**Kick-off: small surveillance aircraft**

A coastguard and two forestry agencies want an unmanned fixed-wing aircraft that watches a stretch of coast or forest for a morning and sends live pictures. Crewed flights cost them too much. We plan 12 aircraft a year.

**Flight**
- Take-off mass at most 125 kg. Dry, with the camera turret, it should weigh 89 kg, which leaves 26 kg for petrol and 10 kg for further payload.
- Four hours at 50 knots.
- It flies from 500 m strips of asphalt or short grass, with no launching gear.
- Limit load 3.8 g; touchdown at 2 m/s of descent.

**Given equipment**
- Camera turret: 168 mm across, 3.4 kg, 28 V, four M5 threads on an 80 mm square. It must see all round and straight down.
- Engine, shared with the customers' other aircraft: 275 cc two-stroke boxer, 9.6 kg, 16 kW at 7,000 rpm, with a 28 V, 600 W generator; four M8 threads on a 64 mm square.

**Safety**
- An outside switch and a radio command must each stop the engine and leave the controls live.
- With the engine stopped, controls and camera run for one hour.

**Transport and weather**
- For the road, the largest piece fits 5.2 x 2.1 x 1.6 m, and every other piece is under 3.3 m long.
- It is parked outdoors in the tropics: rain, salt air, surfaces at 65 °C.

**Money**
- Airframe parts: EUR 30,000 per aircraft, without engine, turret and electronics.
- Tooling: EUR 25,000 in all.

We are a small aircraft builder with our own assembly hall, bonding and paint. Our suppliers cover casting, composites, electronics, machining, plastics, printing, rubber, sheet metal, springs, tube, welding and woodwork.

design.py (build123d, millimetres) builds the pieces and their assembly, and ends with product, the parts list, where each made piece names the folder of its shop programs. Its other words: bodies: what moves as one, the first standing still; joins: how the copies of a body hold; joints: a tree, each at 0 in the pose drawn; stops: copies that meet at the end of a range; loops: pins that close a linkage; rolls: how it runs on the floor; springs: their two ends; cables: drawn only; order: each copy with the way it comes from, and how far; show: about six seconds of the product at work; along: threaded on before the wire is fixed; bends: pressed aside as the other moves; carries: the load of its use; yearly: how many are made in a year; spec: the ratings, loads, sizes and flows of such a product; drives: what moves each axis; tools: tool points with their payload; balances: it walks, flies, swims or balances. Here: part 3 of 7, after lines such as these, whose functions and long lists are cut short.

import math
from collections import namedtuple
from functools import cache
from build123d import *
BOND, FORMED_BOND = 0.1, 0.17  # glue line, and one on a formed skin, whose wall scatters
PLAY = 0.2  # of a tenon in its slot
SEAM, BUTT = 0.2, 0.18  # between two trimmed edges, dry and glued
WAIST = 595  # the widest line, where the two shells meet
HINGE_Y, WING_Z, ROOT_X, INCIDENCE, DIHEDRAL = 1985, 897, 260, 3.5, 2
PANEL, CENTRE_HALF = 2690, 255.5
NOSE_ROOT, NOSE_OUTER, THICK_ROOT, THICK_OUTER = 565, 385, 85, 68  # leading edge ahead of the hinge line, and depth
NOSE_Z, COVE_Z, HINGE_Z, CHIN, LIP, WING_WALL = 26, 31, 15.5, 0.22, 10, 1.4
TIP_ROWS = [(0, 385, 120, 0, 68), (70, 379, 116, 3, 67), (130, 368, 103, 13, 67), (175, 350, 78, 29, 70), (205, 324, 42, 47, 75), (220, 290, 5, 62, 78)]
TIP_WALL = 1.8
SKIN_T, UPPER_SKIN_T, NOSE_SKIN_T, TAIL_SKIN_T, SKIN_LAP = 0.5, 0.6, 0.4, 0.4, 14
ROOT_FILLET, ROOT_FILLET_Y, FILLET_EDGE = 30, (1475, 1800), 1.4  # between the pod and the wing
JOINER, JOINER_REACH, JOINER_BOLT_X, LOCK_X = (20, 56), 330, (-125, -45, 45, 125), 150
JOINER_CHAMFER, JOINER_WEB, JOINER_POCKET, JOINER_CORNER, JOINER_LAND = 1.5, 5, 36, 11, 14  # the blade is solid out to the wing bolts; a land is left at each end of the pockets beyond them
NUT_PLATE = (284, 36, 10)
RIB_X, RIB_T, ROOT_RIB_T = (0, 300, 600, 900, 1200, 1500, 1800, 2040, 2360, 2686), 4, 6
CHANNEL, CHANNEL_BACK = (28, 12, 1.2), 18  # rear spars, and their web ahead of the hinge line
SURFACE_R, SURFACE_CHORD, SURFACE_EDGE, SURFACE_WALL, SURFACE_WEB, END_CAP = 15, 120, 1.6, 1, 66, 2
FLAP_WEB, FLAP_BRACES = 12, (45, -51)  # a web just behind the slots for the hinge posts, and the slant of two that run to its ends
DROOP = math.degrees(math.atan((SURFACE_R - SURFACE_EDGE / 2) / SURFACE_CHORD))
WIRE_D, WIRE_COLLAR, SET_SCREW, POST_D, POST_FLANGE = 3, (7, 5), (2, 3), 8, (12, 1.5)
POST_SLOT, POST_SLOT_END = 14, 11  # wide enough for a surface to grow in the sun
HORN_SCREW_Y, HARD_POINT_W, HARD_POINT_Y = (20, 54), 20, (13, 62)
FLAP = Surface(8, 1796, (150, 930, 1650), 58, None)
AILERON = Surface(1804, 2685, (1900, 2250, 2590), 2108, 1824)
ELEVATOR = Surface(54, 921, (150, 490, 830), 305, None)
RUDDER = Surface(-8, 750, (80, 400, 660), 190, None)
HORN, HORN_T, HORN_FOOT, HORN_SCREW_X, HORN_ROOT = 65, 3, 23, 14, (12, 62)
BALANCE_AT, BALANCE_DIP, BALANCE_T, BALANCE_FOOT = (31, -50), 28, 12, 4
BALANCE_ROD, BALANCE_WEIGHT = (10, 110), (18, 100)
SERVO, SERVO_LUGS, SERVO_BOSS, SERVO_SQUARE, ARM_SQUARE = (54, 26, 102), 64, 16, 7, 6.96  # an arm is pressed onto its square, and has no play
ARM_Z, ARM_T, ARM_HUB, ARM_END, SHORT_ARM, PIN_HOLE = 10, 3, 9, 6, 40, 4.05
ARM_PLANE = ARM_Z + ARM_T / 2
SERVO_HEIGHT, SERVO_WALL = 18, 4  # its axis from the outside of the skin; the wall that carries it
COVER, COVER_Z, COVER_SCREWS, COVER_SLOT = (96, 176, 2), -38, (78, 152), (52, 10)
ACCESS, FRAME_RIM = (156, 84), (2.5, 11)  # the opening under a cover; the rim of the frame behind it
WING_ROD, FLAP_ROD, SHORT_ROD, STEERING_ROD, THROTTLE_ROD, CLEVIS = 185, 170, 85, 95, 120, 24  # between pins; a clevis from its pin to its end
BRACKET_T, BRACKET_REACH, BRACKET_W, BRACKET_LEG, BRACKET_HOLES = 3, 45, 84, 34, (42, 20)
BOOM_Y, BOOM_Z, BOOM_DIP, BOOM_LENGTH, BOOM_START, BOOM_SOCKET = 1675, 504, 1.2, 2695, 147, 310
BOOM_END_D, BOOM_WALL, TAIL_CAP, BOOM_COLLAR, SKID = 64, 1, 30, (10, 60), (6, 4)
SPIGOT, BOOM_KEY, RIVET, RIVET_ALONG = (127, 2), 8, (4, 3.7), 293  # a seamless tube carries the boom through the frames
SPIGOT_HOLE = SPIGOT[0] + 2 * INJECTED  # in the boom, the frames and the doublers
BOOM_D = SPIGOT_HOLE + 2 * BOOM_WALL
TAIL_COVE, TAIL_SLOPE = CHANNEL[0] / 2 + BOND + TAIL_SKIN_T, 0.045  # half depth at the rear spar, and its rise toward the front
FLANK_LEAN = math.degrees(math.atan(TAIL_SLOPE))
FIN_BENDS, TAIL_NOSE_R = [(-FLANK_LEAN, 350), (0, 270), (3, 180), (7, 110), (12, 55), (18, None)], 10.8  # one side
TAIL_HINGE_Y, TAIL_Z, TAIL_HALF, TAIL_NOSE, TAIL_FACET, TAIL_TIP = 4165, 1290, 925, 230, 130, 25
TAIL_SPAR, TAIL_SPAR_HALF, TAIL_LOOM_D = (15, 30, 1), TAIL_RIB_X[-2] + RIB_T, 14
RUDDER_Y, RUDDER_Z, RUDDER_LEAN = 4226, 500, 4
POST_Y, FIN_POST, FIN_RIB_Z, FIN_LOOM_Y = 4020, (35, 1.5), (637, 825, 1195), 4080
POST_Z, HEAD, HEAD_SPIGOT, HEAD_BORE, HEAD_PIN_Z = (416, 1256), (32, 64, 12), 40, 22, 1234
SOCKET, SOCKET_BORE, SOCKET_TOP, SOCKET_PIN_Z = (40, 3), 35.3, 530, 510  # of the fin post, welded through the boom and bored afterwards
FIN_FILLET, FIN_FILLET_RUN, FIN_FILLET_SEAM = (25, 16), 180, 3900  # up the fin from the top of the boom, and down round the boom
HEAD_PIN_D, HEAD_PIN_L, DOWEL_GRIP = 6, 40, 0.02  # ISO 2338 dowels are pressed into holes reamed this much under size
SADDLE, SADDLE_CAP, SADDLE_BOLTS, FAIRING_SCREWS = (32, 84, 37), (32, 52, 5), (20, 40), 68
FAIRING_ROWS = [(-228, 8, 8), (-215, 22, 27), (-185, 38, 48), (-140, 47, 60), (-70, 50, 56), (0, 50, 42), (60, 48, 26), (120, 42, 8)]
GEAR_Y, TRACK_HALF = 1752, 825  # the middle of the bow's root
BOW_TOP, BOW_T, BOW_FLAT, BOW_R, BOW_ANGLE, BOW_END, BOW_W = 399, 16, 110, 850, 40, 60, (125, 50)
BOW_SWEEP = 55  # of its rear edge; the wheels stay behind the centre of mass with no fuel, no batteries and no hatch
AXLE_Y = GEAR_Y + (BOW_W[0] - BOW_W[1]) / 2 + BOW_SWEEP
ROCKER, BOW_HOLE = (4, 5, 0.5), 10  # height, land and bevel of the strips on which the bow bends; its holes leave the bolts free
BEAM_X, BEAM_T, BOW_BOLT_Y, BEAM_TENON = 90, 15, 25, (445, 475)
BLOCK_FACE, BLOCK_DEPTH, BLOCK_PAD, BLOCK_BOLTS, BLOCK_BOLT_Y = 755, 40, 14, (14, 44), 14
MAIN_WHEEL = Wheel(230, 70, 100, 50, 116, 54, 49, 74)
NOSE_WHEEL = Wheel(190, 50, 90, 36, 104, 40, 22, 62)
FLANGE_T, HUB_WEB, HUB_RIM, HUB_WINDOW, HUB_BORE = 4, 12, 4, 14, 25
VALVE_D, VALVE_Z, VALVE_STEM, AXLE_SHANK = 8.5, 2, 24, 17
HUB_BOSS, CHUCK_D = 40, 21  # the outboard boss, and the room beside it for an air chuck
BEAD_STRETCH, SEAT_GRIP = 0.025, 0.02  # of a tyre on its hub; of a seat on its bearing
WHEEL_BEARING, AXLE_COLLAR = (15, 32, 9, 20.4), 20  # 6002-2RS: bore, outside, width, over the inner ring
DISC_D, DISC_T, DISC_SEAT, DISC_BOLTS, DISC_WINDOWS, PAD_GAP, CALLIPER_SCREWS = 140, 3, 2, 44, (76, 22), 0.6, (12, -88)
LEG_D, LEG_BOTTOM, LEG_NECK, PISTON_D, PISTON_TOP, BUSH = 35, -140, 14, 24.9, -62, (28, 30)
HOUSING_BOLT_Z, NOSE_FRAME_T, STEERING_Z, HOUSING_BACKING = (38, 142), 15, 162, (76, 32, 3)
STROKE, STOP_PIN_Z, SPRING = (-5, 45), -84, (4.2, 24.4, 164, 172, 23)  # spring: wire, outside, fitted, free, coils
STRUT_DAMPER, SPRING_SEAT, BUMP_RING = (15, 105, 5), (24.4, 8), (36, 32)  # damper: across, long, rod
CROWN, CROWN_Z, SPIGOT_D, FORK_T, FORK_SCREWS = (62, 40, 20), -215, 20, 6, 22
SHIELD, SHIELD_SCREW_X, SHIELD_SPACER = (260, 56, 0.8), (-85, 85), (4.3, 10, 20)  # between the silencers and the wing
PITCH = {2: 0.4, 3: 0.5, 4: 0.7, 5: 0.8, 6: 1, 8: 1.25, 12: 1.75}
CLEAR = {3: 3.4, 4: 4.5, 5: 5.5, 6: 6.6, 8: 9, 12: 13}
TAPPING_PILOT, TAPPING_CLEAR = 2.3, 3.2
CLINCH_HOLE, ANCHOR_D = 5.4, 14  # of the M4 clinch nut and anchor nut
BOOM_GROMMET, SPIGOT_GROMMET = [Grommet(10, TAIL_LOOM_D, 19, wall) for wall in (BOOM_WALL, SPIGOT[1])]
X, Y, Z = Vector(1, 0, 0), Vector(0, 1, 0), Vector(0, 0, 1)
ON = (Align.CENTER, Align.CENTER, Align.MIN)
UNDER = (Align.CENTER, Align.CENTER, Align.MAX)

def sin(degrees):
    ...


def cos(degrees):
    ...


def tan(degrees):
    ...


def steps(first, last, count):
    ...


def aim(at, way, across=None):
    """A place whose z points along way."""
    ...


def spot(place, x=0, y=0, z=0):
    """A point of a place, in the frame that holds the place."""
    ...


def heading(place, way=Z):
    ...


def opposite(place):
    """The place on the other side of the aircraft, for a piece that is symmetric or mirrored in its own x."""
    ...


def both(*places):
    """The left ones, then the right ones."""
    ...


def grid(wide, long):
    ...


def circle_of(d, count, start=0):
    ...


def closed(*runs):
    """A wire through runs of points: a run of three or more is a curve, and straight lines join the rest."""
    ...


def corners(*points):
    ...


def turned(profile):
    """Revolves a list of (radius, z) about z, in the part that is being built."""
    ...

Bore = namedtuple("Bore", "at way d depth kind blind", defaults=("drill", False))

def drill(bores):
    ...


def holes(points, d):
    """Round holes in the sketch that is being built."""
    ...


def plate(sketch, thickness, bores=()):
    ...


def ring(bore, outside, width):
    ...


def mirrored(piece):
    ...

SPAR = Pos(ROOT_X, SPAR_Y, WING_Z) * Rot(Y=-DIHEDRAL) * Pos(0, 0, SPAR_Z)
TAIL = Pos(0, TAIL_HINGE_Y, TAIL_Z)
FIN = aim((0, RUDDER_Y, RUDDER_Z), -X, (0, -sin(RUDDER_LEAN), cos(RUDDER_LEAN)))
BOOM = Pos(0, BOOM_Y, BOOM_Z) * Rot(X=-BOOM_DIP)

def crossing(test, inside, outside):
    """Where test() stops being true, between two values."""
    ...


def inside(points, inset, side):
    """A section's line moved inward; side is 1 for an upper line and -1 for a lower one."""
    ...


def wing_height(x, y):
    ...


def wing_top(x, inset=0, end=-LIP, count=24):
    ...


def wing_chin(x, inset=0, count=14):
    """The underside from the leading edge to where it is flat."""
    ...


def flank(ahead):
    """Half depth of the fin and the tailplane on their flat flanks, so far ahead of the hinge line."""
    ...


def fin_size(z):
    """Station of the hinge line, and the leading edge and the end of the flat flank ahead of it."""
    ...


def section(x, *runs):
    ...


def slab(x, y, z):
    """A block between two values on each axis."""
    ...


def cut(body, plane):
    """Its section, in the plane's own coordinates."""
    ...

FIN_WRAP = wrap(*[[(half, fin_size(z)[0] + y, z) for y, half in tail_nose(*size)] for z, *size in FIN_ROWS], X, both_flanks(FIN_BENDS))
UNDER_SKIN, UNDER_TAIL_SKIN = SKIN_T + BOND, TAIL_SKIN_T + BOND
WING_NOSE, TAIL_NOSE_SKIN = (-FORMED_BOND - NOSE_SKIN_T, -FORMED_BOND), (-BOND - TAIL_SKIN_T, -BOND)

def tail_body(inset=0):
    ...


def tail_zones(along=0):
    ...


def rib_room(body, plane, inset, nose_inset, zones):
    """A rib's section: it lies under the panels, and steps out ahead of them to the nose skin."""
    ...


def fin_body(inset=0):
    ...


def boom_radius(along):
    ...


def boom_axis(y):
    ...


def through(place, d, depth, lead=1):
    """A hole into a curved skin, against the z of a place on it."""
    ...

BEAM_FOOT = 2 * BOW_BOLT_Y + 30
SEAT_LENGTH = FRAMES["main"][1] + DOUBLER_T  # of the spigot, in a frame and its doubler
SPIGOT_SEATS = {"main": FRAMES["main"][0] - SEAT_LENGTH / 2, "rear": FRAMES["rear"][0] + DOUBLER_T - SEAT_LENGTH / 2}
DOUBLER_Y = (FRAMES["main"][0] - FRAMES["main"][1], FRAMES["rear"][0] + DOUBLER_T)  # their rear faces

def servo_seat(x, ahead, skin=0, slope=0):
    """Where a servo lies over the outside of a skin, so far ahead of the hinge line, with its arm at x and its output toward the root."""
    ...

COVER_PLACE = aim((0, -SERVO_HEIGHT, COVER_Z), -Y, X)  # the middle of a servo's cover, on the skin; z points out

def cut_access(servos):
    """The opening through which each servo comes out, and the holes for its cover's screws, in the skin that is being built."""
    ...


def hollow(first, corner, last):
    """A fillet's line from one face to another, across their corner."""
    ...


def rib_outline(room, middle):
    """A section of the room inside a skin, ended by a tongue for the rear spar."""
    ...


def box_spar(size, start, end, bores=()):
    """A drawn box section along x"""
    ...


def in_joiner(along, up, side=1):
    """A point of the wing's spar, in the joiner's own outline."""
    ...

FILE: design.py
JOINER_BORES = [
    *[Bore(Vector(x, 0, JOINER[0]), -Z, CLEAR[8], JOINER[0]) for x in JOINER_BOLT_X],
    *[Bore(Vector(*in_joiner(LOCK_X, JOINER[1] / 2 + 1, side), JOINER[0] / 2), (side * sin(DIHEDRAL), -cos(DIHEDRAL), 0), 8, 17, "tap", True) for side in (1, -1)],
]


def joiner_outline():
    half, kink = JOINER[1] / 2, SPAR.position.X
    turn = half * tan(DIHEDRAL / 2)
    left = [(kink + turn, -half), in_joiner(JOINER_REACH - 14, -half), in_joiner(JOINER_REACH, 4 - half), in_joiner(JOINER_REACH, half - 4), in_joiner(JOINER_REACH - 14, half), (kink - turn, half)]
    return corners(*left, *[(-x, y) for x, y in left[::-1]])


def joiner_pockets():
    """Only beyond the wing bolts, where the inner spars share the bending."""
    with BuildSketch() as pockets:
        for side in (1, -1):
            with Locations(in_joiner((LOCK_X + JOINER_REACH) / 2, 0, side)):
                RectangleRounded(JOINER_REACH - LOCK_X - 2 * JOINER_LAND, JOINER_POCKET, JOINER_CORNER, side * DIHEDRAL)
    return pockets.sketch


def make_wing_joiner():
    """A blade with the dihedral in it, and a lead-in at each end. It is milled all over to fit the spars' bore, and its chamfers clear their corners"""
    deep = (JOINER[0] - JOINER_WEB) / 2
    with BuildPart() as blade:
        extrude(joiner_outline(), JOINER[0], dir=Z)
        chamfer(blade.edges().filter_by(Plane.XY), JOINER_CHAMFER)
        for z in (0, JOINER[0] - deep):
            extrude(Pos(0, 0, z) * joiner_pockets(), deep, dir=Z, mode=Mode.SUBTRACT)
        drill(JOINER_BORES)
    return blade.part


NUT_PLATE_BORES = [Bore(Vector(x, 0, NUT_PLATE[2]), -Z, 8, NUT_PLATE[2], "tap") for x in JOINER_BOLT_X]


def make_nut_plate():
    """Bonded to the front of the main frame, for the joiner's bolts"""
    with BuildSketch() as sketch:
        RectangleRounded(*NUT_PLATE[:2], 10)
        with Locations(*[((a + b) / 2, 0) for a, b in zip(JOINER_BOLT_X, JOINER_BOLT_X[1:])]):
            SlotOverall(52, 20, mode=Mode.SUBTRACT)
    return plate(sketch.sketch, NUT_PLATE[2], NUT_PLATE_BORES)


def channel_bores(places, d=5, kind="ream"):
    return [Bore(Vector(x, -CHANNEL_BACK, 0), -Y, d, CHANNEL[2], kind) for x in places]


def channel_section():
    high, deep, wall = CHANNEL
    upper = [(-CHANNEL_BACK, high / 2), (-CHANNEL_BACK - deep, high / 2), (-CHANNEL_BACK - deep, high / 2 - wall), (-CHANNEL_BACK - wall, high / 2 - wall)]
    return upper + [(y, -z) for y, z in upper[::-1]]


def channel(start, end, bores):
    """A rear spar along x, open toward the front, placed by the hinge line"""
    with BuildPart() as spar:
        with BuildSketch(Plane.YZ.offset(start)):
            add(corners(*channel_section()))
        extrude(amount=end - start)
        drill(bores)
    return spar.part


WING_CHANNEL = (0, PANEL, channel_bores(FLAP.hinges + AILERON.hinges))
CENTRE_CHANNEL = (-CENTRE_HALF, CENTRE_HALF, channel_bores(SHIELD_SCREW_X, CLINCH_HOLE, "drill"))
TAIL_CHANNEL = (-TAIL_HALF, TAIL_HALF, channel_bores([side * x for side in (1, -1) for x in ELEVATOR.hinges]))
FIN_CHANNEL = (-4, 766, channel_bores(RUDDER.hinges))


def make_wing_rear_spar():
    return channel(*WING_CHANNEL)


def make_centre_rear_spar():
    return channel(*CENTRE_CHANNEL)


def make_tailplane_rear_spar():
    return channel(*TAIL_CHANNEL)


def make_fin_rear_spar():
    return channel(*FIN_CHANNEL)


def cap_strip_section():
    front, rear, foot = -CHANNEL_BACK - CHANNEL[1], -CHANNEL_BACK, HINGE_Z + CHANNEL[0] / 2 + BOND
    return [(front, foot), (rear, foot), *[(y, round(wing_height(0, y) - WING_WALL - 1.5 * BOND, 1)) for y in (rear, front)]]


def make_cap_strip(length=PANEL):
    """Between the rear spar and the upper skin; it closes the wing's box against twist"""
    with BuildPart() as strip:
        with BuildSketch(Plane.YZ):
            add(corners(*cap_strip_section()))
        extrude(amount=length)
    return strip.part


def make_centre_cap_strip():
    return make_cap_strip(2 * CENTRE_HALF)


def tip_section(x, nose, tail, bottom, top, wall=0):
    """The whole section at the end of the panel, stretched to a row of the tip; with a wall, the room inside it."""
    end = 0.5 if wall else 1
    upper = [*wing_top(PANEL, end=0)[::2], *[(SURFACE_CHORD * t, COVE_Z + (SURFACE_EDGE + 0.6 - COVE_Z) * t) for t in (end / 2, end)]]
    start = wing_chin(PANEL)[-1][0]
    lower = [*wing_chin(PANEL)[::2], *[(y, 0) for y in (start + 35, start + 90, start + 170, start + 270, end * SURFACE_CHORD)]]
    fit = lambda y, z: (-nose + (y + NOSE_OUTER) * (nose + tail) / (NOSE_OUTER + SURFACE_CHORD), bottom + z * (top - bottom) / THICK_OUTER)
    upper, lower = [fit(*p) for p in upper], [fit(*p) for p in lower]
    if wall:
        upper, lower = inside(upper, wall, 1), inside(lower, wall * (1 + x / 400), -1)
        upper[0] = lower[0] = (-nose + 2 * wall, upper[0][1])
        upper, lower = upper[:1] + upper[2:], lower[:1] + lower[3:]
    else:
        upper[-1] = (upper[-1][0], lower[-1][1] + 2.2)
    return Face(section(x, upper, lower[::-1]))


@cache
def wing_tip():
    """Hollow, with a wall at its root and another on the line where it is parted for the printer."""
    with BuildPart() as room:
        w = TIP_WALL
        loft([tip_section(x or w, *row, w) for x, *row in TIP_ROWS[:-1]])
        with Locations((0, -LIP, 0)):
            Box(600, 2 * w, 300, mode=Mode.SUBTRACT)
    with BuildPart() as tip:
        loft([tip_section(*row) for row in TIP_ROWS])
        add(room.part, mode=Mode.SUBTRACT)
        with BuildSketch(Plane.YZ):
            with Locations((-160, 28)):
                SlotOverall(150, 24, rotation=-3)
        extrude(amount=2 * w, mode=Mode.SUBTRACT)
        drill([Bore((x, -LIP - 2 * w, 17), Y, 12, 4 * w) for x in (25, 60)])
    return tip.part


@cache
def tip_part(keep):
    with BuildPart() as part:
        add(wing_tip())
        split(bisect_by=Plane.XZ.offset(LIP), keep=keep)
    return part.part


def make_left_tip():
    return tip_part(Keep.TOP)


def make_right_tip():
    return mirrored(make_left_tip())


def make_left_tip_tail():
    """The tip's trailing edge, a piece of its own to fit the printer"""
    return tip_part(Keep.BOTTOM)


def make_right_tip_tail():
    return mirrored(make_left_tip_tail())


# ======== Control surfaces and their linkages


def surface_outline(inset=0):
    """x aft of the hinge line, y up, with the underside level."""
    r, lean = SURFACE_R - inset, 2 * DROOP
    height = lambda x: (r - x * sin(lean)) / cos(lean)
    end = SURFACE_CHORD - (18 if inset else 0)
    with BuildSketch() as outline:
        with BuildLine():
            ThreePointArc((r * sin(lean), r * cos(lean)), (-r, 0), (0, -r))
            Polyline((0, -r), (end, -r), (end, height(end)), (r * sin(lean), r * cos(lean)))
        make_face()
    return outline.sketch


@cache
def surface_section(flap=False):
    with BuildSketch() as cells:
        add(surface_outline(SURFACE_WALL))
        with Locations((FLAP_WEB if flap else 0, 0), (SURFACE_WEB, 0)):
            Rectangle(SURFACE_WALL, 3 * SURFACE_R, mode=Mode.SUBTRACT)
        if flap:  # two slanting webs take the pushrod's pull from the wire to the skins, in their own planes
            for angle in FLAP_BRACES:
                Rectangle(2 * SURFACE_R, SURFACE_WALL, angle, align=(Align.MIN, Align.CENTER), mode=Mode.SUBTRACT)
        Circle(WIRE_D / 2 + 1.5, mode=Mode.SUBTRACT)
    with BuildSketch() as profile:
        add(surface_outline())
        add(cells.sketch, mode=Mode.SUBTRACT)
        Circle(WIRE_D / 2 + 0.1, mode=Mode.SUBTRACT)
    return profile.sketch


def hard_points(surface):
    """For the horn, then for the mass balance."""
    return [x for x in (surface.horn + HORN_SCREW_X, surface.balance) if x]


def surface_screws(surface):
    return [(x, y) for x in hard_points(surface) for y in HORN_SCREW_Y]


def surface_bores(surface):
    return [Bore(Vector(x, y, -SURFACE_R), Z, TAPPING_CLEAR, 2 * SURFACE_WALL) for x, y in surface_screws(surface)]


def hinge_slots(surface):
    """The middle slot also holds the wire's collar, and locates the surface along its span."""
    inner, middle, outer = surface.hinges
    return inner, middle + WIRE_COLLAR[1] / 2, outer


def make_hard_point():
    """Bonded inside a surface, for the screws of a horn or a mass balance"""
    with BuildSketch() as side:
        add(surface_outline(SURFACE_WALL + BOND))
        with Locations((sum(HARD_POINT_Y) / 2, 0)):
            Rectangle(HARD_POINT_Y[1] - HARD_POINT_Y[0], 2 * SURFACE_R, mode=Mode.INTERSECT)
    with BuildPart() as block:
        extrude(Plane.YZ * side.sketch, HARD_POINT_W / 2, both=True)
        drill([Bore((0, y, -SURFACE_R), Z, TAPPING_PILOT, 2 * SURFACE_R) for y in HORN_SCREW_Y])
    return block.part


@cache
def control_surface(surface):
    with BuildPart() as part:
        with BuildSketch(Plane.YZ.offset(surface.start + END_CAP)):
            add(surface_section(surface is FLAP))
        extrude(amount=surface.end - surface.start - 2 * END_CAP)
        with BuildSketch():
            with Locations(*[(x, POST_SLOT_END - 20) for x in hinge_slots(surface)]):
                SlotOverall(40, POST_SLOT, rotation=90)
        extrude(amount=SURFACE_R + 1, both=True, mode=Mode.SUBTRACT)
        drill(surface_bores(surface))
    return part.part


def make_left_flap():
    return control_surface(FLAP)


def make_right_flap():
    return mirrored(control_surface(FLAP))


def make_left_aileron():
    return control_surface(AILERON)


def make_right_aileron():
    return mirrored(control_surface(AILERON))


def make_left_elevator():
    return control_surface(ELEVATOR)


def make_right_elevator():
    return mirrored(control_surface(ELEVATOR))


def make_rudder():
    """Of even chord, on a hinge line that leans with its trailing edge"""
    return mirrored(control_surface(RUDDER))


def make_end_cap():
    """The hinge wire is pushed out through it, to take a surface off."""
    with BuildSketch() as sketch:
        add(surface_outline())
        holes([(0, 0)], CLEAR[WIRE_D])
    return plate(sketch.sketch, END_CAP)


def wire_length(surface):
    return surface.end - surface.start - END_CAP


def make_hinge_wire(surface):
    with BuildPart() as wire:
        Cylinder(WIRE_D / 2, wire_length(surface), align=ON)
    return wire.part


POST_END, POST_SHANK, POST_PILOT = 4.5, 11, (4.98, CHANNEL[2] - 0.1)
POST_BORES = [Bore(Vector(POST_D / 2, 0, CHANNEL_BACK), -X, WIRE_D + 0.1, POST_D, "ream")]


def post_profile():
    r, end, (flange, high) = POST_D / 2, CHANNEL_BACK + POST_END, POST_FLANGE
    pilot, relief = POST_PILOT[0] / 2, (-POST_PILOT[1] - 1.4, -POST_PILOT[1])
    stud = [(0, -POST_SHANK), (1.9, -POST_SHANK), (2.5, 0.6 - POST_SHANK), (2.5, relief[0]), (1.9, relief[0]), (1.9, relief[1]), (pilot, relief[1]), (pilot, 0)]
    return [*stud, (flange / 2, 0), (flange / 2, high), (r, high), (r, end - 0.8), (r - 0.8, end), (0, end)]


def make_hinge_post():
    """An M5 stud, located in the rear spar by its pilot; a wire through the three eyes holds them in line while the nuts are tightened"""
    with BuildPart() as post:
        turned(post_profile())
        drill(POST_BORES)
    return post.part


HORN_BEND = 3
HORN_BORES = [Bore(Vector(HORN_T / 2, 0, -HORN), -X, PIN_HOLE, HORN_T, "ream"), *[Bore(Vector(HORN_SCREW_X, y, -SURFACE_R), -Z, TAPPING_CLEAR, HORN_T) for y in HORN_SCREW_Y]]


def horn_blade():
    """The blade below the bend: x aft of the hinge line, y up."""
    top = -SURFACE_R - HORN_T - HORN_BEND
    with BuildSketch() as blade:
        with BuildLine() as outline:
            Polyline((HORN_ROOT[0], top - 12), (HORN_ROOT[0], top), (HORN_ROOT[1], top), (HORN_ROOT[1], top - 12))
            tip = CenterArc((0, -HORN), ARM_END, 150, 150)
            Line((HORN_ROOT[0], top - 12), tip @ 0)
            Line((HORN_ROOT[1], top - 12), tip @ 1)
        make_face()
    return blade.sketch


@cache
def make_left_horn():
    """Its foot is screwed under the surface; placed by the hinge line."""
    t, r, top = HORN_T, HORN_BEND, -SURFACE_R
    with BuildPart() as horn:
        with BuildSketch(Plane.XZ.offset(-HORN_ROOT[0])):
            with Locations((t / 2 + r, top - t - r)):
                Circle(r + t)
                Circle(r, mode=Mode.SUBTRACT)
                Rectangle(r + t, r + t, align=(Align.MAX, Align.MIN), mode=Mode.INTERSECT)
            with Locations((t / 2 + r, top)):
                Rectangle(HORN_FOOT - t / 2 - r, t, align=(Align.MIN, Align.MAX))
        extrude(amount=HORN_ROOT[0] - HORN_ROOT[1])
        extrude(Plane.YZ.offset(-t / 2) * horn_blade(), t, dir=X)
        drill(HORN_BORES)
    return horn.part


def make_right_horn():
    return mirrored(make_left_horn())


BALANCE_WAY = Vector(-cos(BALANCE_DIP), -sin(BALANCE_DIP), 0)
BALANCE_BOSS = 16
BALANCE_BORES = [
    Bore(Vector(*BALANCE_AT, BALANCE_T / 2), -BALANCE_WAY, 8, BALANCE_BOSS, "tap"),
    *[Bore(Vector(y, -SURFACE_R, BALANCE_T / 2), -Y, TAPPING_CLEAR, BALANCE_FOOT) for y in HORN_SCREW_Y],
]


def make_balance_bracket():
    """Hangs under the aileron: x aft of the hinge line, y up."""
    top, under = -SURFACE_R, -SURFACE_R - BALANCE_FOOT
    face, up = Vector(*BALANCE_AT), Vector(-sin(BALANCE_DIP), cos(BALANCE_DIP)) * (BALANCE_BOSS / 2)
    rear = face - BALANCE_WAY * BALANCE_BOSS
    outline = [(HORN_ROOT[0], top), (HORN_ROOT[0], under), ((face + up).X, under), face + up, face - up, rear - up, rear + up, ((rear + up).X, under), (HORN_ROOT[1], under), (HORN_ROOT[1], top)]
    return plate(corners(*outline), BALANCE_T, BALANCE_BORES)


def balance_profile():
    (rod, rod_end), (weight, long) = BALANCE_ROD, BALANCE_WEIGHT
    stud = [(0, -14), (3.1, -14), (4, -13.1), (4, -2.5), (3.1, -2.5), (3.1, 0), (rod / 2, 0)]
    return [*stud, (rod / 2, rod_end - 8), (weight / 2, rod_end), (weight / 2, rod_end + long - 8), (weight / 2 - 4, rod_end + long), (0, rod_end + long)]


def make_mass_balance():
    """Screwed into its bracket with thread lock."""
    with BuildPart() as weight:
        turned(balance_profile())
    return weight.part


def arm_bores(reach):
    return [Bore(Vector(0, reach, ARM_T), -Z, PIN_HOLE, ARM_T, "ream")]


def arm(reach):
    """A lever with a square hole for the servo's output."""
    flare = math.degrees(math.asin((ARM_HUB - ARM_END) / reach))
    with BuildSketch() as sketch:
        with BuildLine():
            hub = CenterArc((0, 0), ARM_HUB, 180 - flare, 180 + 2 * flare)
            tip = CenterArc((0, reach), ARM_END, flare, 180 - 2 * flare)
            Line(hub @ 1, tip @ 0)
            Line(tip @ 1, hub @ 0)
        make_face()
        Rectangle(ARM_SQUARE, ARM_SQUARE, mode=Mode.SUBTRACT)
    return plate(sketch.sketch, ARM_T, arm_bores(reach))


def make_servo_arm():
    return arm(HORN)


def make_short_arm():
    """For the throttle, and for the flaps and the steering, whose servos need the leverage."""
    return arm(SHORT_ARM)


def servo_frame(outline):
    """Bonded inside a skin, round the opening; its rim is bonded to ribs or stringers, and it takes the cover's screws"""
    wall, high = FRAME_RIM
    with BuildPart() as frame:
        extrude(outline, high, dir=Z)
        extrude(Pos(0, 0, 3) * offset(outline, -wall, kind=Kind.INTERSECTION, mode=Mode.PRIVATE), high, dir=Z, mode=Mode.SUBTRACT)
        with Locations(*grid(*COVER_SCREWS)):
            Cylinder(4, high, align=ON)
        with BuildSketch():
            SlotOverall(ACCESS[0] - 1, ACCESS[1] - 1, rotation=90)
        extrude(amount=high, mode=Mode.SUBTRACT)
        drill([Bore((x, y, 0), Z, TAPPING_PILOT, high) for x, y in grid(*COVER_SCREWS)])
    return frame.part


def make_servo_frame():
    with BuildSketch() as outline:
        RectangleRounded(*COVER[:2], 8)
    return servo_frame(outline.sketch)


def make_fin_servo_frame():
    """It leans with the rudder, and its ends lie level against two ribs."""
    place = AT["Fin servo frame"][0]
    along = lambda x, z: (z - spot(place, x).Z) / heading(place, Y).Z
    low, high = FIN_RIB_Z[0] + RIB_T + BOND, FIN_RIB_Z[1] - BOND
    return servo_frame(corners(*[(side * COVER[0] / 2, along(side * COVER[0] / 2, z)) for side, z in ((1, low), (1, high), (-1, high), (-1, low))]))


def make_servo_cover():
    """It carries the servo on a wall between two ribs, and comes out with it; in the servo's own coordinates."""
    face, wide = Plane(COVER_PLACE), SERVO_LUGS + 14
    with BuildPart() as cover:
        with BuildSketch(face):
            RectangleRounded(*COVER[:2], 8)
            with Locations((0, ARM_PLANE - COVER_Z)):
                SlotOverall(*COVER_SLOT, mode=Mode.SUBTRACT)
            holes(grid(*COVER_SCREWS), TAPPING_CLEAR)
        extrude(amount=COVER[2])
        with BuildSketch(face), GridLocations(SERVO[0] + 5, 0, 2, 1):
            Rectangle(2, SERVO[2] + 18)
        extrude(amount=-8)
        with BuildSketch():
            with Locations((0, -SERVO_HEIGHT)):
                Rectangle(wide, SERVO_HEIGHT + 11.5, align=(Align.CENTER, Align.MIN))
            Circle(SERVO_BOSS / 2 + 0.3, mode=Mode.SUBTRACT)
            holes([(side * SERVO_LUGS / 2, 0) for side in (1, -1)], CLEAR[4])
        extrude(amount=SERVO_WALL)
    return cover.part


BRACKET_FRONT = 18


def make_servo_bracket():
    """An angle that stands a servo off a frame, in the servo's own coordinates"""
    t = BRACKET_T
    with BuildPart() as bracket:
        with BuildSketch(Plane.YZ) as side:
            add(corners((BRACKET_FRONT, 0), (BRACKET_FRONT, t), (-BRACKET_REACH, t), (-BRACKET_REACH, -BRACKET_LEG), (t - BRACKET_REACH, -BRACKET_LEG), (t - BRACKET_REACH, 0)))
            for y, z, radius in ((t - BRACKET_REACH, 0, t), (-BRACKET_REACH, t, 2 * t)):
                fillet([v for v in side.vertices() if abs(v.X - y) + abs(v.Y - z) < 0.01], radius)
        extrude(amount=BRACKET_W / 2, both=True)
        drill([Bore((0, 0, 0), Z, SERVO_BOSS + 0.6, t), *[Bore((side * SERVO_LUGS / 2, 0, 0), Z, CLEAR[4], t) for side in (1, -1)]])
        drill([Bore((side * BRACKET_HOLES[0] / 2, -BRACKET_REACH, -BRACKET_HOLES[1]), Y, CLEAR[6], t) for side in (1, -1)])
    return bracket.part


# ======== Boom and tail


def boom_body(inset=0, past=0):
    """Along y from the front end of the spigot."""
    stops = [BOOM_START - past, BOOM_SOCKET, BOOM_LENGTH + past]
    with BuildPart() as body:
        revolve(corners((0, stops[0]), *[(boom_radius(y) - inset, y) for y in stops], (0, stops[-1])), Axis.Y)
    return body.part


def boom_hole(y, d, up=1):
    """Upright, through the top (1) or the bottom (-1)."""
    start = Plane(BOOM).to_local_coords(Vector(0, y, boom_axis(y) + up * (boom_radius(y - BOOM_Y) + 1)))
    return Bore(start, heading(BOOM.inverse(), -Z * up), d, 14)


BOOM_LOOM_Y, ROOT_GAP = 1740, 0.15
RIVETS = [aim((x, RIVET_ALONG, z), (x, 0, z), Y) for x, z in circle_of(BOOM_D, 4, 45)]
RIVET_BORES = [through(place, RIVET[0] + 0.1, 5) for place in RIVETS]
BOOM_BORES = [boom_hole(POST_Y, SOCKET[0] + 0.2), boom_hole(FIN_LOOM_Y, BOOM_GROMMET.hole), *RIVET_BORES[:2]]
BOOM_DRAIN = [boom_hole(POST_Y, SOCKET[0] + 0.2, -1), Bore(Vector(0, BOOM_LENGTH - 40, -20), -Z, 5, 20), *RIVET_BORES[2:]]
SPIGOT_BORES = [boom_hole(BOOM_LOOM_Y, SPIGOT_GROMMET.hole), *RIVET_BORES]
KEY_END = Plane(BOOM).to_local_coords(Vector(0, DOUBLER_Y[0], BOOM_Z + SPIGOT[0] / 2 - SPIGOT[1])).Y + BOOM_KEY / 2 + PLAY


def key_slot():
    with BuildSketch() as slot, Locations((0, KEY_END)):
        SlotOverall(30, BOOM_KEY, rotation=90, align=(Align.MAX, Align.CENTER))
    return slot.sketch


def make_boom_spigot():
    """Bonded and riveted in the boom; no weld lies between the frames, where the shear is greatest"""
    with BuildPart() as tube:
        add(Rot(X=-90) * ring(SPIGOT[0] - 2 * SPIGOT[1], SPIGOT[0], BOOM_SOCKET))
        extrude(key_slot(), SPIGOT[0], dir=Z, mode=Mode.SUBTRACT)
        drill(SPIGOT_BORES)
    return tube.part

def make_boom_bond():
    """The epoxy between the spigot and the boom; it is injected through the rivets' holes"""
    with BuildPart() as bond:
        with BuildSketch(Plane.XZ.offset(-BOOM_SOCKET)):
            Circle(SPIGOT_HOLE / 2)
            Circle(SPIGOT[0] / 2, mode=Mode.SUBTRACT)
        extrude(amount=BOOM_SOCKET - BOOM_START)
        drill(RIVET_BORES)
    return bond.part


def seat_bond(name):
    """The epoxy round the spigot in a frame and its doubler; it is injected from the bay between the frames"""
    y = SPIGOT_SEATS[name]
    with BuildPart() as bond:
        with Locations(aim((0, y, boom_axis(y)), Y)):
            Cylinder(SPIGOT_HOLE / 2 - BOND, SEAT_LENGTH)
        with Locations(aim((0, y, boom_axis(y)), heading(BOOM, Y))):
            Cylinder(SPIGOT[0] / 2, 2 * SEAT_LENGTH, mode=Mode.SUBTRACT)
        if name == "main":
            add(slab((-BOOM_KEY / 2, BOOM_KEY / 2), (y - SEAT_LENGTH, DOUBLER_Y[0]), (BOOM_Z, WAIST)), mode=Mode.SUBTRACT)
    return bond.part


def make_front_seat_bond():
    return seat_bond("main")


def make_rear_seat_bond():
    return seat_bond("rear")


def boom_half(up, bores):
    with BuildPart() as half:
        add(boom_body())
        add(boom_body(BOOM_WALL, 1), mode=Mode.SUBTRACT)
        split(bisect_by=Plane((0, 0, up * ROOT_GAP / 2), z_dir=Z * up))
        drill(bores)
    return half.part


def make_boom_top():
    return boom_half(1, BOOM_BORES)


def make_boom_bottom():
    return boom_half(-1, BOOM_DRAIN)


SOCKET_BORES = [Bore(Vector(0, 0, SOCKET_TOP - POST_Z[0]), -Z, SOCKET_BORE, SOCKET_TOP - POST_Z[0])]
SOCKET_BORES += [Bore(Vector(0, SOCKET[0] / 2, SOCKET_PIN_Z - POST_Z[0]), -Y, HEAD_PIN_D - DOWEL_GRIP, SOCKET[0], "ream")]


def make_fin_socket():
    """Welded through the top and the bottom of the boom; its dowel sets the post's height and keeps it from turning"""
    with BuildPart() as socket:
        add(ring(SOCKET[0] - 2 * SOCKET[1], SOCKET[0], SOCKET_TOP - POST_Z[0]))
        drill(SOCKET_BORES)
    return socket.part


def make_tail_cap():
    """Closes the boom; z points aft from its end, y down."""
    r, spigot = BOOM_END_D / 2, BOOM_END_D / 2 - BOOM_WALL - BOND
    with BuildPart() as cap:
        with BuildSketch(Plane.XZ):
            Ellipse(r, TAIL_CAP)
            Ellipse(r - 3, TAIL_CAP - 3, mode=Mode.SUBTRACT)
            Rectangle(r, TAIL_CAP, align=(Align.MIN, Align.MIN), mode=Mode.INTERSECT)
            add(corners((r - 3, 0), (r - 3, -15), (spigot - 0.6, -15), (spigot, -13), (spigot, 0)))
        revolve(axis=Axis.Z)
        with BuildSketch(Plane.YZ):  # a keel that rubs first if the tail strikes
            add(corners((r - 2, 0), (r + SKID[1], 0), (r + SKID[1], TAIL_CAP / 2), (r - 11, TAIL_CAP * 0.72)))
        extrude(amount=SKID[0] / 2, both=True)
    return cap.part


def boom_top(y):
    return boom_axis(y) + boom_radius(y - BOOM_Y)


FIN_ROOT = Plane((0, POST_Y, boom_top(POST_Y) + 1), x_dir=X, z_dir=(0, boom_top(POST_Y) - boom_top(POST_Y + 1), 1))
RUDDER_SERVO = servo_seat(RUDDER.horn, SHORT_ROD, -flank(SHORT_ROD / cos(RUDDER_LEAN)), TAIL_SLOPE / cos(RUDDER_LEAN))


def before_rudder(ahead):
    """A plane so far ahead of the rudder's hinge line; it faces aft."""
    return Plane((0, RUDDER_Y - ahead, RUDDER_Z), x_dir=X, z_dir=heading(FIN, Y))


@cache
def make_fin_skin():
    """One sheet round the leading edge, held open at its rear edges until it is down over the ribs; the root fillets bond it to the boom."""
    with BuildPart() as skin:
        add(fin_body())
        add(fin_body(TAIL_SKIN_T), mode=Mode.SUBTRACT)
        split(bisect_by=FIN_ROOT)
        split(bisect_by=before_rudder(LIP), keep=Keep.BOTTOM)
        split(bisect_by=Plane.XY.offset(TAIL_Z - 7), keep=Keep.BOTTOM)
        add(TAIL * tail_body(-0.8), mode=Mode.SUBTRACT)
        cut_access([opposite(FIN * RUDDER_SERVO)])
    return skin.part


def fin_half_depth(y, z):
    """Over the flats; nothing ahead of the line where they meet."""
    return max(min((plane.origin - Vector(0, y, z)).dot(plane.z_dir) / plane.z_dir.X for plane in FIN_WRAP.flats[: len(FIN_BENDS)]), 0)


def fin_fillet_section(y, size):
    """Across the corner between the fin's left side and the boom; it lies on the boom and reaches into the fin."""
    (high, wide), r, axis = FIN_FILLET, boom_radius(y - BOOM_Y), Vector(0, y, boom_axis(y))
    top, half = boom_top(y) + high * size, fin_half_depth(y, boom_top(y)) + FILLET_EDGE
    round_boom = lambda angle, out: axis + Vector(math.sin(angle), 0, math.cos(angle)) * (r + out)
    corner = math.asin(half / (r + FILLET_EDGE))
    foot, head = corner + wide * size / r, Vector(fin_half_depth(y, top) + FILLET_EDGE, y, top)
    seat = [round_boom(angle, BOND) for angle in steps(foot, -1 / r, 8)]
    return closed(hollow(head, round_boom(corner, FILLET_EDGE), round_boom(foot, FILLET_EDGE)), seat, [Vector(-1, y, top)])


@cache
def fin_fillet(front):
    """Fairs the fin into the boom and bonds its skin to it; it is parted to fit the printer"""
    nose = crossing(lambda y: fin_half_depth(y, boom_top(y)) > 0, POST_Y, BOOM_Y)
    stations = steps(nose, FIN_FILLET_SEAM, 16) if front else steps(FIN_FILLET_SEAM, RUDDER_Y, 3)
    with BuildPart() as part:
        add(Solid.make_loft([fin_fillet_section(y, min(0.3 + (y - nose) / FIN_FILLET_RUN, 1)) for y in stations]))
        add(fin_body(-BOND), mode=Mode.SUBTRACT)
        split(bisect_by=Plane.YZ.offset(BUTT / 2))
        split(bisect_by=before_rudder(LIP + 2), keep=Keep.BOTTOM)
    return part.part


def make_left_front_fin_fillet():
    return fin_fillet(front=True)


def make_right_front_fin_fillet():
    return mirrored(make_left_front_fin_fillet())


def make_left_rear_fin_fillet():
    return fin_fillet(front=False)


def make_right_rear_fin_fillet():
    return mirrored(make_left_rear_fin_fillet())


FIN_RIB_PLACES = [aim((0, fin_size(z + RIB_T)[0], z), Z, Y) for z in FIN_RIB_Z]


def make_fin_rib(number):
    """Ribs 1 to 3 from the boom up: x aft of the hinge line, y across"""
    hinge, nose, _ = fin_size(FIN_RIB_Z[number - 1] + RIB_T)
    with BuildSketch() as sketch:
        add(rib_outline(cut(fin_body(UNDER_TAIL_SKIN), Plane(FIN_RIB_PLACES[number - 1]).offset(RIB_T)), 0))
        holes([(POST_Y - hinge, 0)], FIN_POST[0] + 2 * BOND)
        if number == len(FIN_RIB_Z):
            holes([(FIN_LOOM_Y - hinge, 0)], TAIL_LOOM_D)
        else:
            with Locations((FIN_LOOM_Y + 14 - hinge, 0)):
                SlotOverall(96, 20, mode=Mode.SUBTRACT)
            with Locations((POST_Y - hinge - 40, 0)):
                SlotOverall((nose - 300) * 0.8, 26, align=(Align.MAX, Align.CENTER), mode=Mode.SUBTRACT)
    return plate(sketch.sketch, RIB_T)


FIN_POST_BORES = [Bore(Vector(0, FIN_POST[0] / 2, z - POST_Z[0]), -Y, HEAD_PIN_D, FIN_POST[0], "ream") for z in (SOCKET_PIN_Z, HEAD_PIN_Z)]


def make_fin_post():
    with BuildPart() as post:
        Cylinder(FIN_POST[0] / 2, POST_Z[1] - POST_Z[0], align=ON)
        Cylinder(FIN_POST[0] / 2 - FIN_POST[1], POST_Z[1] - POST_Z[0], align=ON, mode=Mode.SUBTRACT)
        drill(FIN_POST_BORES)
    return post.part


SPIGOT_R = FIN_POST[0] / 2 - FIN_POST[1] - 0.1
HEAD_BORES = [*[Bore(Vector(x, y, HEAD[2]), -Z, 5, HEAD[2], "tap") for x, y in grid(*SADDLE_BOLTS)], Bore(Vector(0, SPIGOT_R, HEAD_PIN_Z - POST_Z[1]), -Y, HEAD_PIN_D - DOWEL_GRIP, 2 * SPIGOT_R, "ream")]


def make_fin_head():
    """Bonded and pinned in the top of the post; the tailplane is bolted to it"""
    with BuildPart() as head:
        with BuildSketch():
            RectangleRounded(*HEAD[:2], 6)
        extrude(amount=HEAD[2])
        Cylinder(SPIGOT_R, HEAD_SPIGOT, align=UNDER)
        chamfer(head.edges().sort_by(Axis.Z)[0], 0.8)
        Cylinder(HEAD_BORE / 2, HEAD_SPIGOT, align=UNDER, mode=Mode.SUBTRACT)
        drill(HEAD_BORES)
    return head.part


SADDLE_Z = POST_Z[1] + HEAD[2]
SADDLE_BORES = [*[Bore(Vector(x, y, SADDLE[2]), -Z, CLEAR[5], SADDLE[2]) for x, y in grid(*SADDLE_BOLTS)], *[Bore(Vector(0, side * FAIRING_SCREWS / 2, SADDLE[2]), -Z, 4, 10, "tap", True) for side in (1, -1)]]
SADDLE_SLOT = (TAIL_SPAR[0] + 2 * BOND, TAIL_SPAR[1] + BOND)


def make_tail_saddle():
    """Bonded round the tailplane's spar"""
    with BuildPart() as saddle:
        with BuildSketch():
            RectangleRounded(*SADDLE[:2], 6)
        extrude(amount=SADDLE[2])
        with Locations((0, 0, SADDLE[2])):
            Box(SADDLE[0], *SADDLE_SLOT, align=UNDER, mode=Mode.SUBTRACT)
        drill(SADDLE_BORES)
    return saddle.part


def make_saddle_cap():
    """Under the tail bolts; it shuts the spar into the saddle"""
    with BuildSketch() as sketch:
        RectangleRounded(*SADDLE_CAP[:2], 6)
        holes(grid(*SADDLE_BOLTS), CLEAR[5])
    return plate(sketch.sketch, SADDLE_CAP[2])


TAIL_SPAR_Y = POST_Y - TAIL_HINGE_Y
ELEVATOR_SERVO = servo_seat(ELEVATOR.horn, SHORT_ROD, -flank(SHORT_ROD), TAIL_SLOPE)


def tail_sheet(outer, inner, zones, mode, servos=()):
    """A piece of the tailplane's skin, with its share of the window for the saddle and the plug."""
    with BuildPart() as skin:
        add(tail_body(outer))
        add(tail_body(inner), mode=Mode.SUBTRACT)
        add(slab((-TAIL_HALF, TAIL_HALF), (-300, -LIP), (-40, 40)), mode=Mode.INTERSECT)
        add(zones, mode=mode)
        with BuildSketch(), Locations((0, TAIL_SPAR_Y + 13)):
            RectangleRounded(SADDLE[0] + 2, SADDLE[1] + 28, 6)
        extrude(amount=30, both=True, mode=Mode.SUBTRACT)
        cut_access(servos)
    return skin.part


def make_tailplane_skin():
    """The upper panel, laid on from above."""
    return tail_sheet(0, TAIL_SKIN_T, tail_zones()[1], Mode.INTERSECT)


def make_tailplane_lower_skin():
    return tail_sheet(0, TAIL_SKIN_T, tail_zones()[0], Mode.INTERSECT, both(ELEVATOR_SERVO))


def make_tailplane_nose_skin():
    """It goes on from the front, laps both panels and shuts the box"""
    return tail_sheet(*TAIL_NOSE_SKIN, tail_zones(SKIN_LAP), Mode.SUBTRACT)


def make_tailplane_spar():
    return box_spar(TAIL_SPAR, -TAIL_SPAR_HALF, TAIL_SPAR_HALF)


def make_tailplane_rib():
    with BuildSketch() as sketch:
        add(rib_outline(rib_room(tail_body, Plane.YZ, UNDER_TAIL_SKIN, TAIL_NOSE_SKIN[1] + BOND, tail_zones), 0))
        with Locations((TAIL_SPAR_Y, 0)):
            Rectangle(TAIL_SPAR[0] + 2 * BOND, TAIL_SPAR[1] + 2 * BOND, mode=Mode.SUBTRACT)
        with Locations((-92, 0)):
            SlotOverall(70, 18, mode=Mode.SUBTRACT)
    return plate(sketch.sketch, RIB_T)


def tail_section(x, inset=0, tail=SURFACE_CHORD):
    """The whole tailplane with its elevator."""
    half = flank(LIP - 1) - inset / cos(FLANK_LEAN)
    with BuildSketch() as whole:
        add(cut(tail_body(inset), Plane.YZ))
        add(corners((1 - LIP, half), (1 - LIP, -half), (tail, -SURFACE_EDGE / 2), (tail, SURFACE_EDGE / 2)))
    return Plane.YZ.offset(x) * whole.face()


def make_tailplane_tip():
    with BuildPart() as tip:
        loft([tail_section(0), tail_section(TAIL_TIP - 8, 1, SURFACE_CHORD - 2), tail_section(TAIL_TIP, 5, SURFACE_CHORD - 10)], ruled=True)
        loft([tail_section(x, inset, SURFACE_CHORD - 28) for x, inset in ((1.6, 2), (TAIL_TIP - 8, 3), (TAIL_TIP - 2, 6.5))], ruled=True, mode=Mode.SUBTRACT)
        with BuildSketch(Plane.YZ), Locations((-92, 0)):
            SlotOverall(70, 18)
        extrude(amount=3, mode=Mode.SUBTRACT)
        drill([Bore((0, 0, 0), X, WIRE_D + 2, TAIL_TIP)])  # way out for the elevator's hinge wire
    return tip.part


FAIRING_SEAT = 44  # height of its two screws' heads over the tailplane's middle


def fairing_body(inset=0):
    rows = FAIRING_ROWS[1:-1] if inset else FAIRING_ROWS
    arch = lambda y, half, high: [((half - inset) * cos(a), y, (high - inset) * sin(a)) for a in steps(0, 180, 12)]
    return Solid.make_loft([closed(arch(*row)) for row in rows])


def make_tail_fairing():
    """Covers the tailplane's bolts and closes the gap between the elevators."""
    pillars = [(0, TAIL_SPAR_Y + side * FAIRING_SCREWS / 2) for side in (1, -1)]
    foot = SADDLE_Z + SADDLE[2] - TAIL_Z
    with BuildPart() as fairing:
        add(fairing_body())
        add(Pos(0, 0, -0.01) * fairing_body(2), mode=Mode.SUBTRACT)
        add(tail_body(TAIL_NOSE_SKIN[0] - PLAY), mode=Mode.SUBTRACT)
        with BuildPart(mode=Mode.PRIVATE) as posts:
            with Locations(*[(x, y, foot) for x, y in pillars]):
                Cylinder(6.5, 60, align=ON)
            add(fairing_body(1), mode=Mode.INTERSECT)
        add(posts.part)
        drill([*[Bore((x, y, foot), Z, CLEAR[4], 60) for x, y in pillars], *[Bore((x, y, FAIRING_SEAT), Z, 9, 30) for x, y in pillars]])
    return fairing.part


# ======== Main gear

BOW_ARC = BOW_R * math.radians(BOW_ANGLE)


def bow_point(along, up=0):
    """(x, z) so far along the bow's middle line from the end of its flat, and so far above that line."""
    angle = min(math.degrees(along / BOW_R), BOW_ANGLE)
    straight, r = max(along - BOW_ARC, 0), BOW_R + up
    return BOW_FLAT + r * sin(angle) + straight * cos(angle), BOW_TOP - BOW_T / 2 - BOW_R + r * cos(angle) - straight * sin(angle)


def bow_edges(along):
    """y of its front and rear edges."""
    share = min(along / BOW_ARC, 1)
    rear = BOW_W[0] / 2 + BOW_SWEEP * share
    return rear - BOW_W[0] - (BOW_W[1] - BOW_W[0]) * share, rear


BOW_NORMAL = Vector(sin(BOW_ANGLE), 0, cos(BOW_ANGLE))
LEG_BOLTS = [(x, AXLE_Y - GEAR_Y + side * BLOCK_BOLT_Y, z) for x, z in (bow_point(BOW_ARC + s, BOW_T / 2) for s in BLOCK_BOLTS) for side in (1, -1)]
BOW_BOLTS = grid(2 * BEAM_X, 2 * BOW_BOLT_Y)
BOW_BORES = [
    *[Bore(Vector(x, y, BOW_TOP), -Z, BOW_HOLE, BOW_T) for x, y in BOW_BOLTS],
    *[Bore(Vector(side * x, y, z), (-side * BOW_NORMAL.X, 0, -BOW_NORMAL.Z), CLEAR[6], BOW_T) for side in (1, -1) for x, y, z in LEG_BOLTS],
]


def bow_section(along):
    (top_x, top), (under_x, under), (front, rear) = bow_point(along, BOW_T / 2), bow_point(along, -BOW_T / 2), bow_edges(along)
    return Face(Wire.make_polygon([(top_x, rear, top), (top_x, front, top), (under_x, front, under), (under_x, rear, under)]))


def make_main_bow():
    with BuildPart() as bow:
        loft([bow_section(along) for along in steps(0, BOW_ARC, 10)])
        extrude(bow_section(0), BOW_FLAT, dir=-X)
        extrude(bow_section(BOW_ARC), BOW_END, dir=(cos(BOW_ANGLE), 0, -sin(BOW_ANGLE)))
        mirror(about=Plane.YZ)
        drill(BOW_BORES)
    return bow.part


ROCKER_BORES = [Bore(Vector(side * BOW_BOLT_Y, 0, ROCKER[0]), -Z, CLEAR[8], ROCKER[0]) for side in (1, -1)]


def rocker_section():
    high, land, bevel = ROCKER
    side = [(land / 2, 0), (BEAM_T / 2, bevel), (BEAM_T / 2, high)]
    return side + [(-y, z) for y, z in side[::-1]]


def make_rocker_strip():
    """Between a gear beam and the bow, which rocks on its land as it springs"""
    with BuildPart() as strip:
        with BuildSketch(Plane.YZ):
            add(corners(*rocker_section()))
        extrude(amount=BEAM_FOOT / 2, both=True)
        drill(ROCKER_BORES)
    return strip.part


AXLE_Z, BLOCK_W, BLOCK_FILLET = MAIN_WHEEL.d / 2, BOW_W[1], 6.5
BLOCK_BORES = [
    Bore(Vector(BLOCK_FACE, AXLE_Z, BLOCK_W / 2), -X, AXLE_SHANK, BLOCK_DEPTH, "ream"),
    *[Bore(Vector(*bow_point(BOW_ARC + s, -BOW_T / 2), BLOCK_W / 2 + side * BLOCK_BOLT_Y), (-BOW_NORMAL.X, -BOW_NORMAL.Z, 0), 6, BLOCK_PAD + 1, "tap") for s in BLOCK_BOLTS for side in (1, -1)],
    *[Bore(Vector(TRACK_HALF + CALLIPER_SCREWS[1], AXLE_Z + up * CALLIPER_SCREWS[0], z), way, 5, 14, "tap", True) for up in (1, -1) for z, way in ((BLOCK_W, -Z), (0, Z))],
]


def block_outline():
    top, inner = -BOW_T / 2, BLOCK_FACE - BLOCK_DEPTH
    corner, neck = bow_point(BOW_ARC + BOW_END + 4, top), AXLE_Z + 18
    under = bow_point(BOW_ARC, top - BLOCK_PAD)
    points = [bow_point(BOW_ARC, top), corner, (BLOCK_FACE - 14, corner[1]), (BLOCK_FACE, corner[1] - 12), (BLOCK_FACE, AXLE_Z - 21), (inner, AXLE_Z - 21), (inner, neck), (under[0] + (under[1] - neck) / tan(BOW_ANGLE), neck), under]
    with BuildSketch() as outline:
        add(corners(*points))
        fillet([v for v in outline.vertices() for p in (corner, (inner, neck)) if math.dist((v.X, v.Y), p) < 0.01], BLOCK_FILLET)
    return outline.sketch


def make_axle_block():
    """Bolted under the end of the bow; it holds the axle and the calliper. x outboard, y up."""
    return plate(block_outline(), BLOCK_W, BLOCK_BORES)


def thread_end(d, shoulder, length, way):
    """A thread with its relief and chamfer, from a shoulder out to the axis, as (radius, z)."""
    root, relief = d / 2 - 0.75 * PITCH[d], 2 * PITCH[d]
    return [(r, shoulder + way * z) for r, z in ((root, 0), (root, relief), (d / 2, relief), (d / 2, length - (d / 2 - root)), (root, length), (0, length))]


JOURNAL_R = WHEEL_BEARING[0] / 2


def hub_ends(wheel):
    """z of the outer faces of a wheel's two bearings; z points outboard from the middle of the tyre."""
    return -wheel.inboard, wheel.bead_width / 2 + FLANGE_T


def main_axle_profile():
    face, (inner, outer), shank = BLOCK_FACE - TRACK_HALF, hub_ends(MAIN_WHEEL), AXLE_SHANK / 2 - 0.015
    start, end = face - BLOCK_DEPTH + 2, outer - 2
    middle = [(shank - 0.5, start), (shank, start + 0.5), (shank, face), (AXLE_COLLAR / 2, face), (AXLE_COLLAR / 2, inner), (JOURNAL_R, inner), (JOURNAL_R, end - 0.5), (JOURNAL_R - 0.5, end)]
    return [*thread_end(12, start, 21, -1)[::-1], *middle, *thread_end(12, end, 21, 1)]


def make_main_axle():
    with BuildPart() as axle:
        turned(main_axle_profile())
    return axle.part


def hub_bores(wheel):
    web = -wheel.bead_width / 2
    bores = [Bore(Vector(x, y, web), Z, 5, HUB_WEB, "tap") for x, y in circle_of(wheel.bolts, 5)]
    bores += [Bore(Vector(x, y, web), Z, HUB_WINDOW, HUB_WEB) for x, y in circle_of(wheel.bolts, 5, 36)]
    bores += [Bore(Vector(-wheel.bead / 2, 0, VALVE_Z), X, VALVE_D, HUB_RIM + 1)]
    return bores + [Bore(Vector(x, y, DISC_SEAT - wheel.inboard), Z, 4, 10, "tap", True) for x, y in circle_of(DISC_BOLTS, 4, 45) if wheel is MAIN_WHEEL]


def hub_profiles(wheel):
    """The outside and the bore, as (radius, z) from the inboard face to the outboard one."""
    (inner, outer), half, seat, width = hub_ends(wheel), wheel.bead_width / 2, (WHEEL_BEARING[1] - SEAT_GRIP) / 2, WHEEL_BEARING[2]
    face, boss, bead, flange = inner + DISC_SEAT * (wheel is MAIN_WHEEL), wheel.boss / 2, wheel.bead / 2, wheel.flange / 2
    outside = [(boss - 0.5, face), (boss, face + 0.5), (boss, -half), (bead - 1, -half), (bead, 1 - half), (bead, half), (flange, half), (flange, outer - 1), (flange - 1, outer)]
    bore = [(seat + 0.5, face), (seat, face + 0.5), (seat, inner + width), (HUB_BORE / 2, inner + width), (HUB_BORE / 2, outer - width), (seat, outer - width), (seat, outer - 0.5), (seat + 0.5, outer)]
    return outside, bore


def hub(wheel):
    outside, bore = hub_profiles(wheel)
    with BuildPart() as part:
        turned(outside + bore[::-1])
        with BuildSketch(Plane.XY.offset(HUB_WEB - wheel.bead_width / 2)):
            Circle(wheel.bead / 2 - HUB_RIM)
            Circle(HUB_BOSS / 2, mode=Mode.SUBTRACT)
        extrude(amount=wheel.width, mode=Mode.SUBTRACT)
        drill(hub_bores(wheel))
    return part.part


def make_main_hub():
    return hub(MAIN_WHEEL)


def make_nose_hub():
    return hub(NOSE_WHEEL)


def rim_flange(wheel):
    """Screwed to the hub after the tyre is on."""
    with BuildSketch() as sketch:
        Circle(wheel.flange / 2)
        Circle(wheel.boss / 2 + PLAY, mode=Mode.SUBTRACT)
        holes(circle_of(wheel.bolts, 5), CLEAR[5])
        holes(circle_of(wheel.bolts, 5, 36), HUB_WINDOW)
    return plate(sketch.sketch, FLANGE_T)


def make_main_rim_flange():
    return rim_flange(MAIN_WHEEL)


def make_nose_rim_flange():
    return rim_flange(NOSE_WHEEL)


def sleeve_profile(bore, outside, length, edge=0.3):
    r, R = bore / 2, outside / 2
    return [(r, 0), (R, 0), (R, length - edge), (R - edge, length), (r + edge, length), (r, length - edge)]


def sleeve(*size):
    with BuildPart() as part:
        turned(sleeve_profile(*size))
    return part.part


def bearing_gap(wheel):
    return hub_ends(wheel)[1] - hub_ends(wheel)[0] - 2 * WHEEL_BEARING[2]


MAIN_SPACER, NOSE_SPACER = [(15.2, AXLE_COLLAR, bearing_gap(wheel)) for wheel in (MAIN_WHEEL, NOSE_WHEEL)]
NOSE_COLLAR = (15.2, AXLE_COLLAR, CROWN[0] / 2 - NOSE_WHEEL.inboard)


def make_main_bearing_spacer():
    return sleeve(*MAIN_SPACER)


def make_nose_bearing_spacer():
    return sleeve(*NOSE_SPACER)


def make_nose_axle_collar():
    return sleeve(*NOSE_COLLAR)


DISC_FACE = DISC_SEAT - DISC_T - MAIN_WHEEL.inboard


def make_brake_disc():
    with BuildSketch() as sketch:
        Circle(DISC_D / 2)
        Circle(WHEEL_BEARING[1] / 2 + PLAY, mode=Mode.SUBTRACT)
        holes(circle_of(DISC_BOLTS, 4, 45), CLEAR[4])
        holes(circle_of(DISC_WINDOWS[0], 8, 22.5), DISC_WINDOWS[1])
        holes(circle_of(DISC_D - 17, 12), 5)
    return plate(sketch.sketch, DISC_T)


# ======== Nose gear

SPRING_TOP = PISTON_TOP + SPRING[2]
BORE_END = SPRING_TOP + SPRING_SEAT[1]
LEG_TOP = STEERING_Z + ARM_Z + ARM_T - 0.2
LEG_BORE = PISTON_D + 0.1
STOP_PIN_D, STOP_PIN_L, STOP_SLOT_W = 6, 32, 6.4
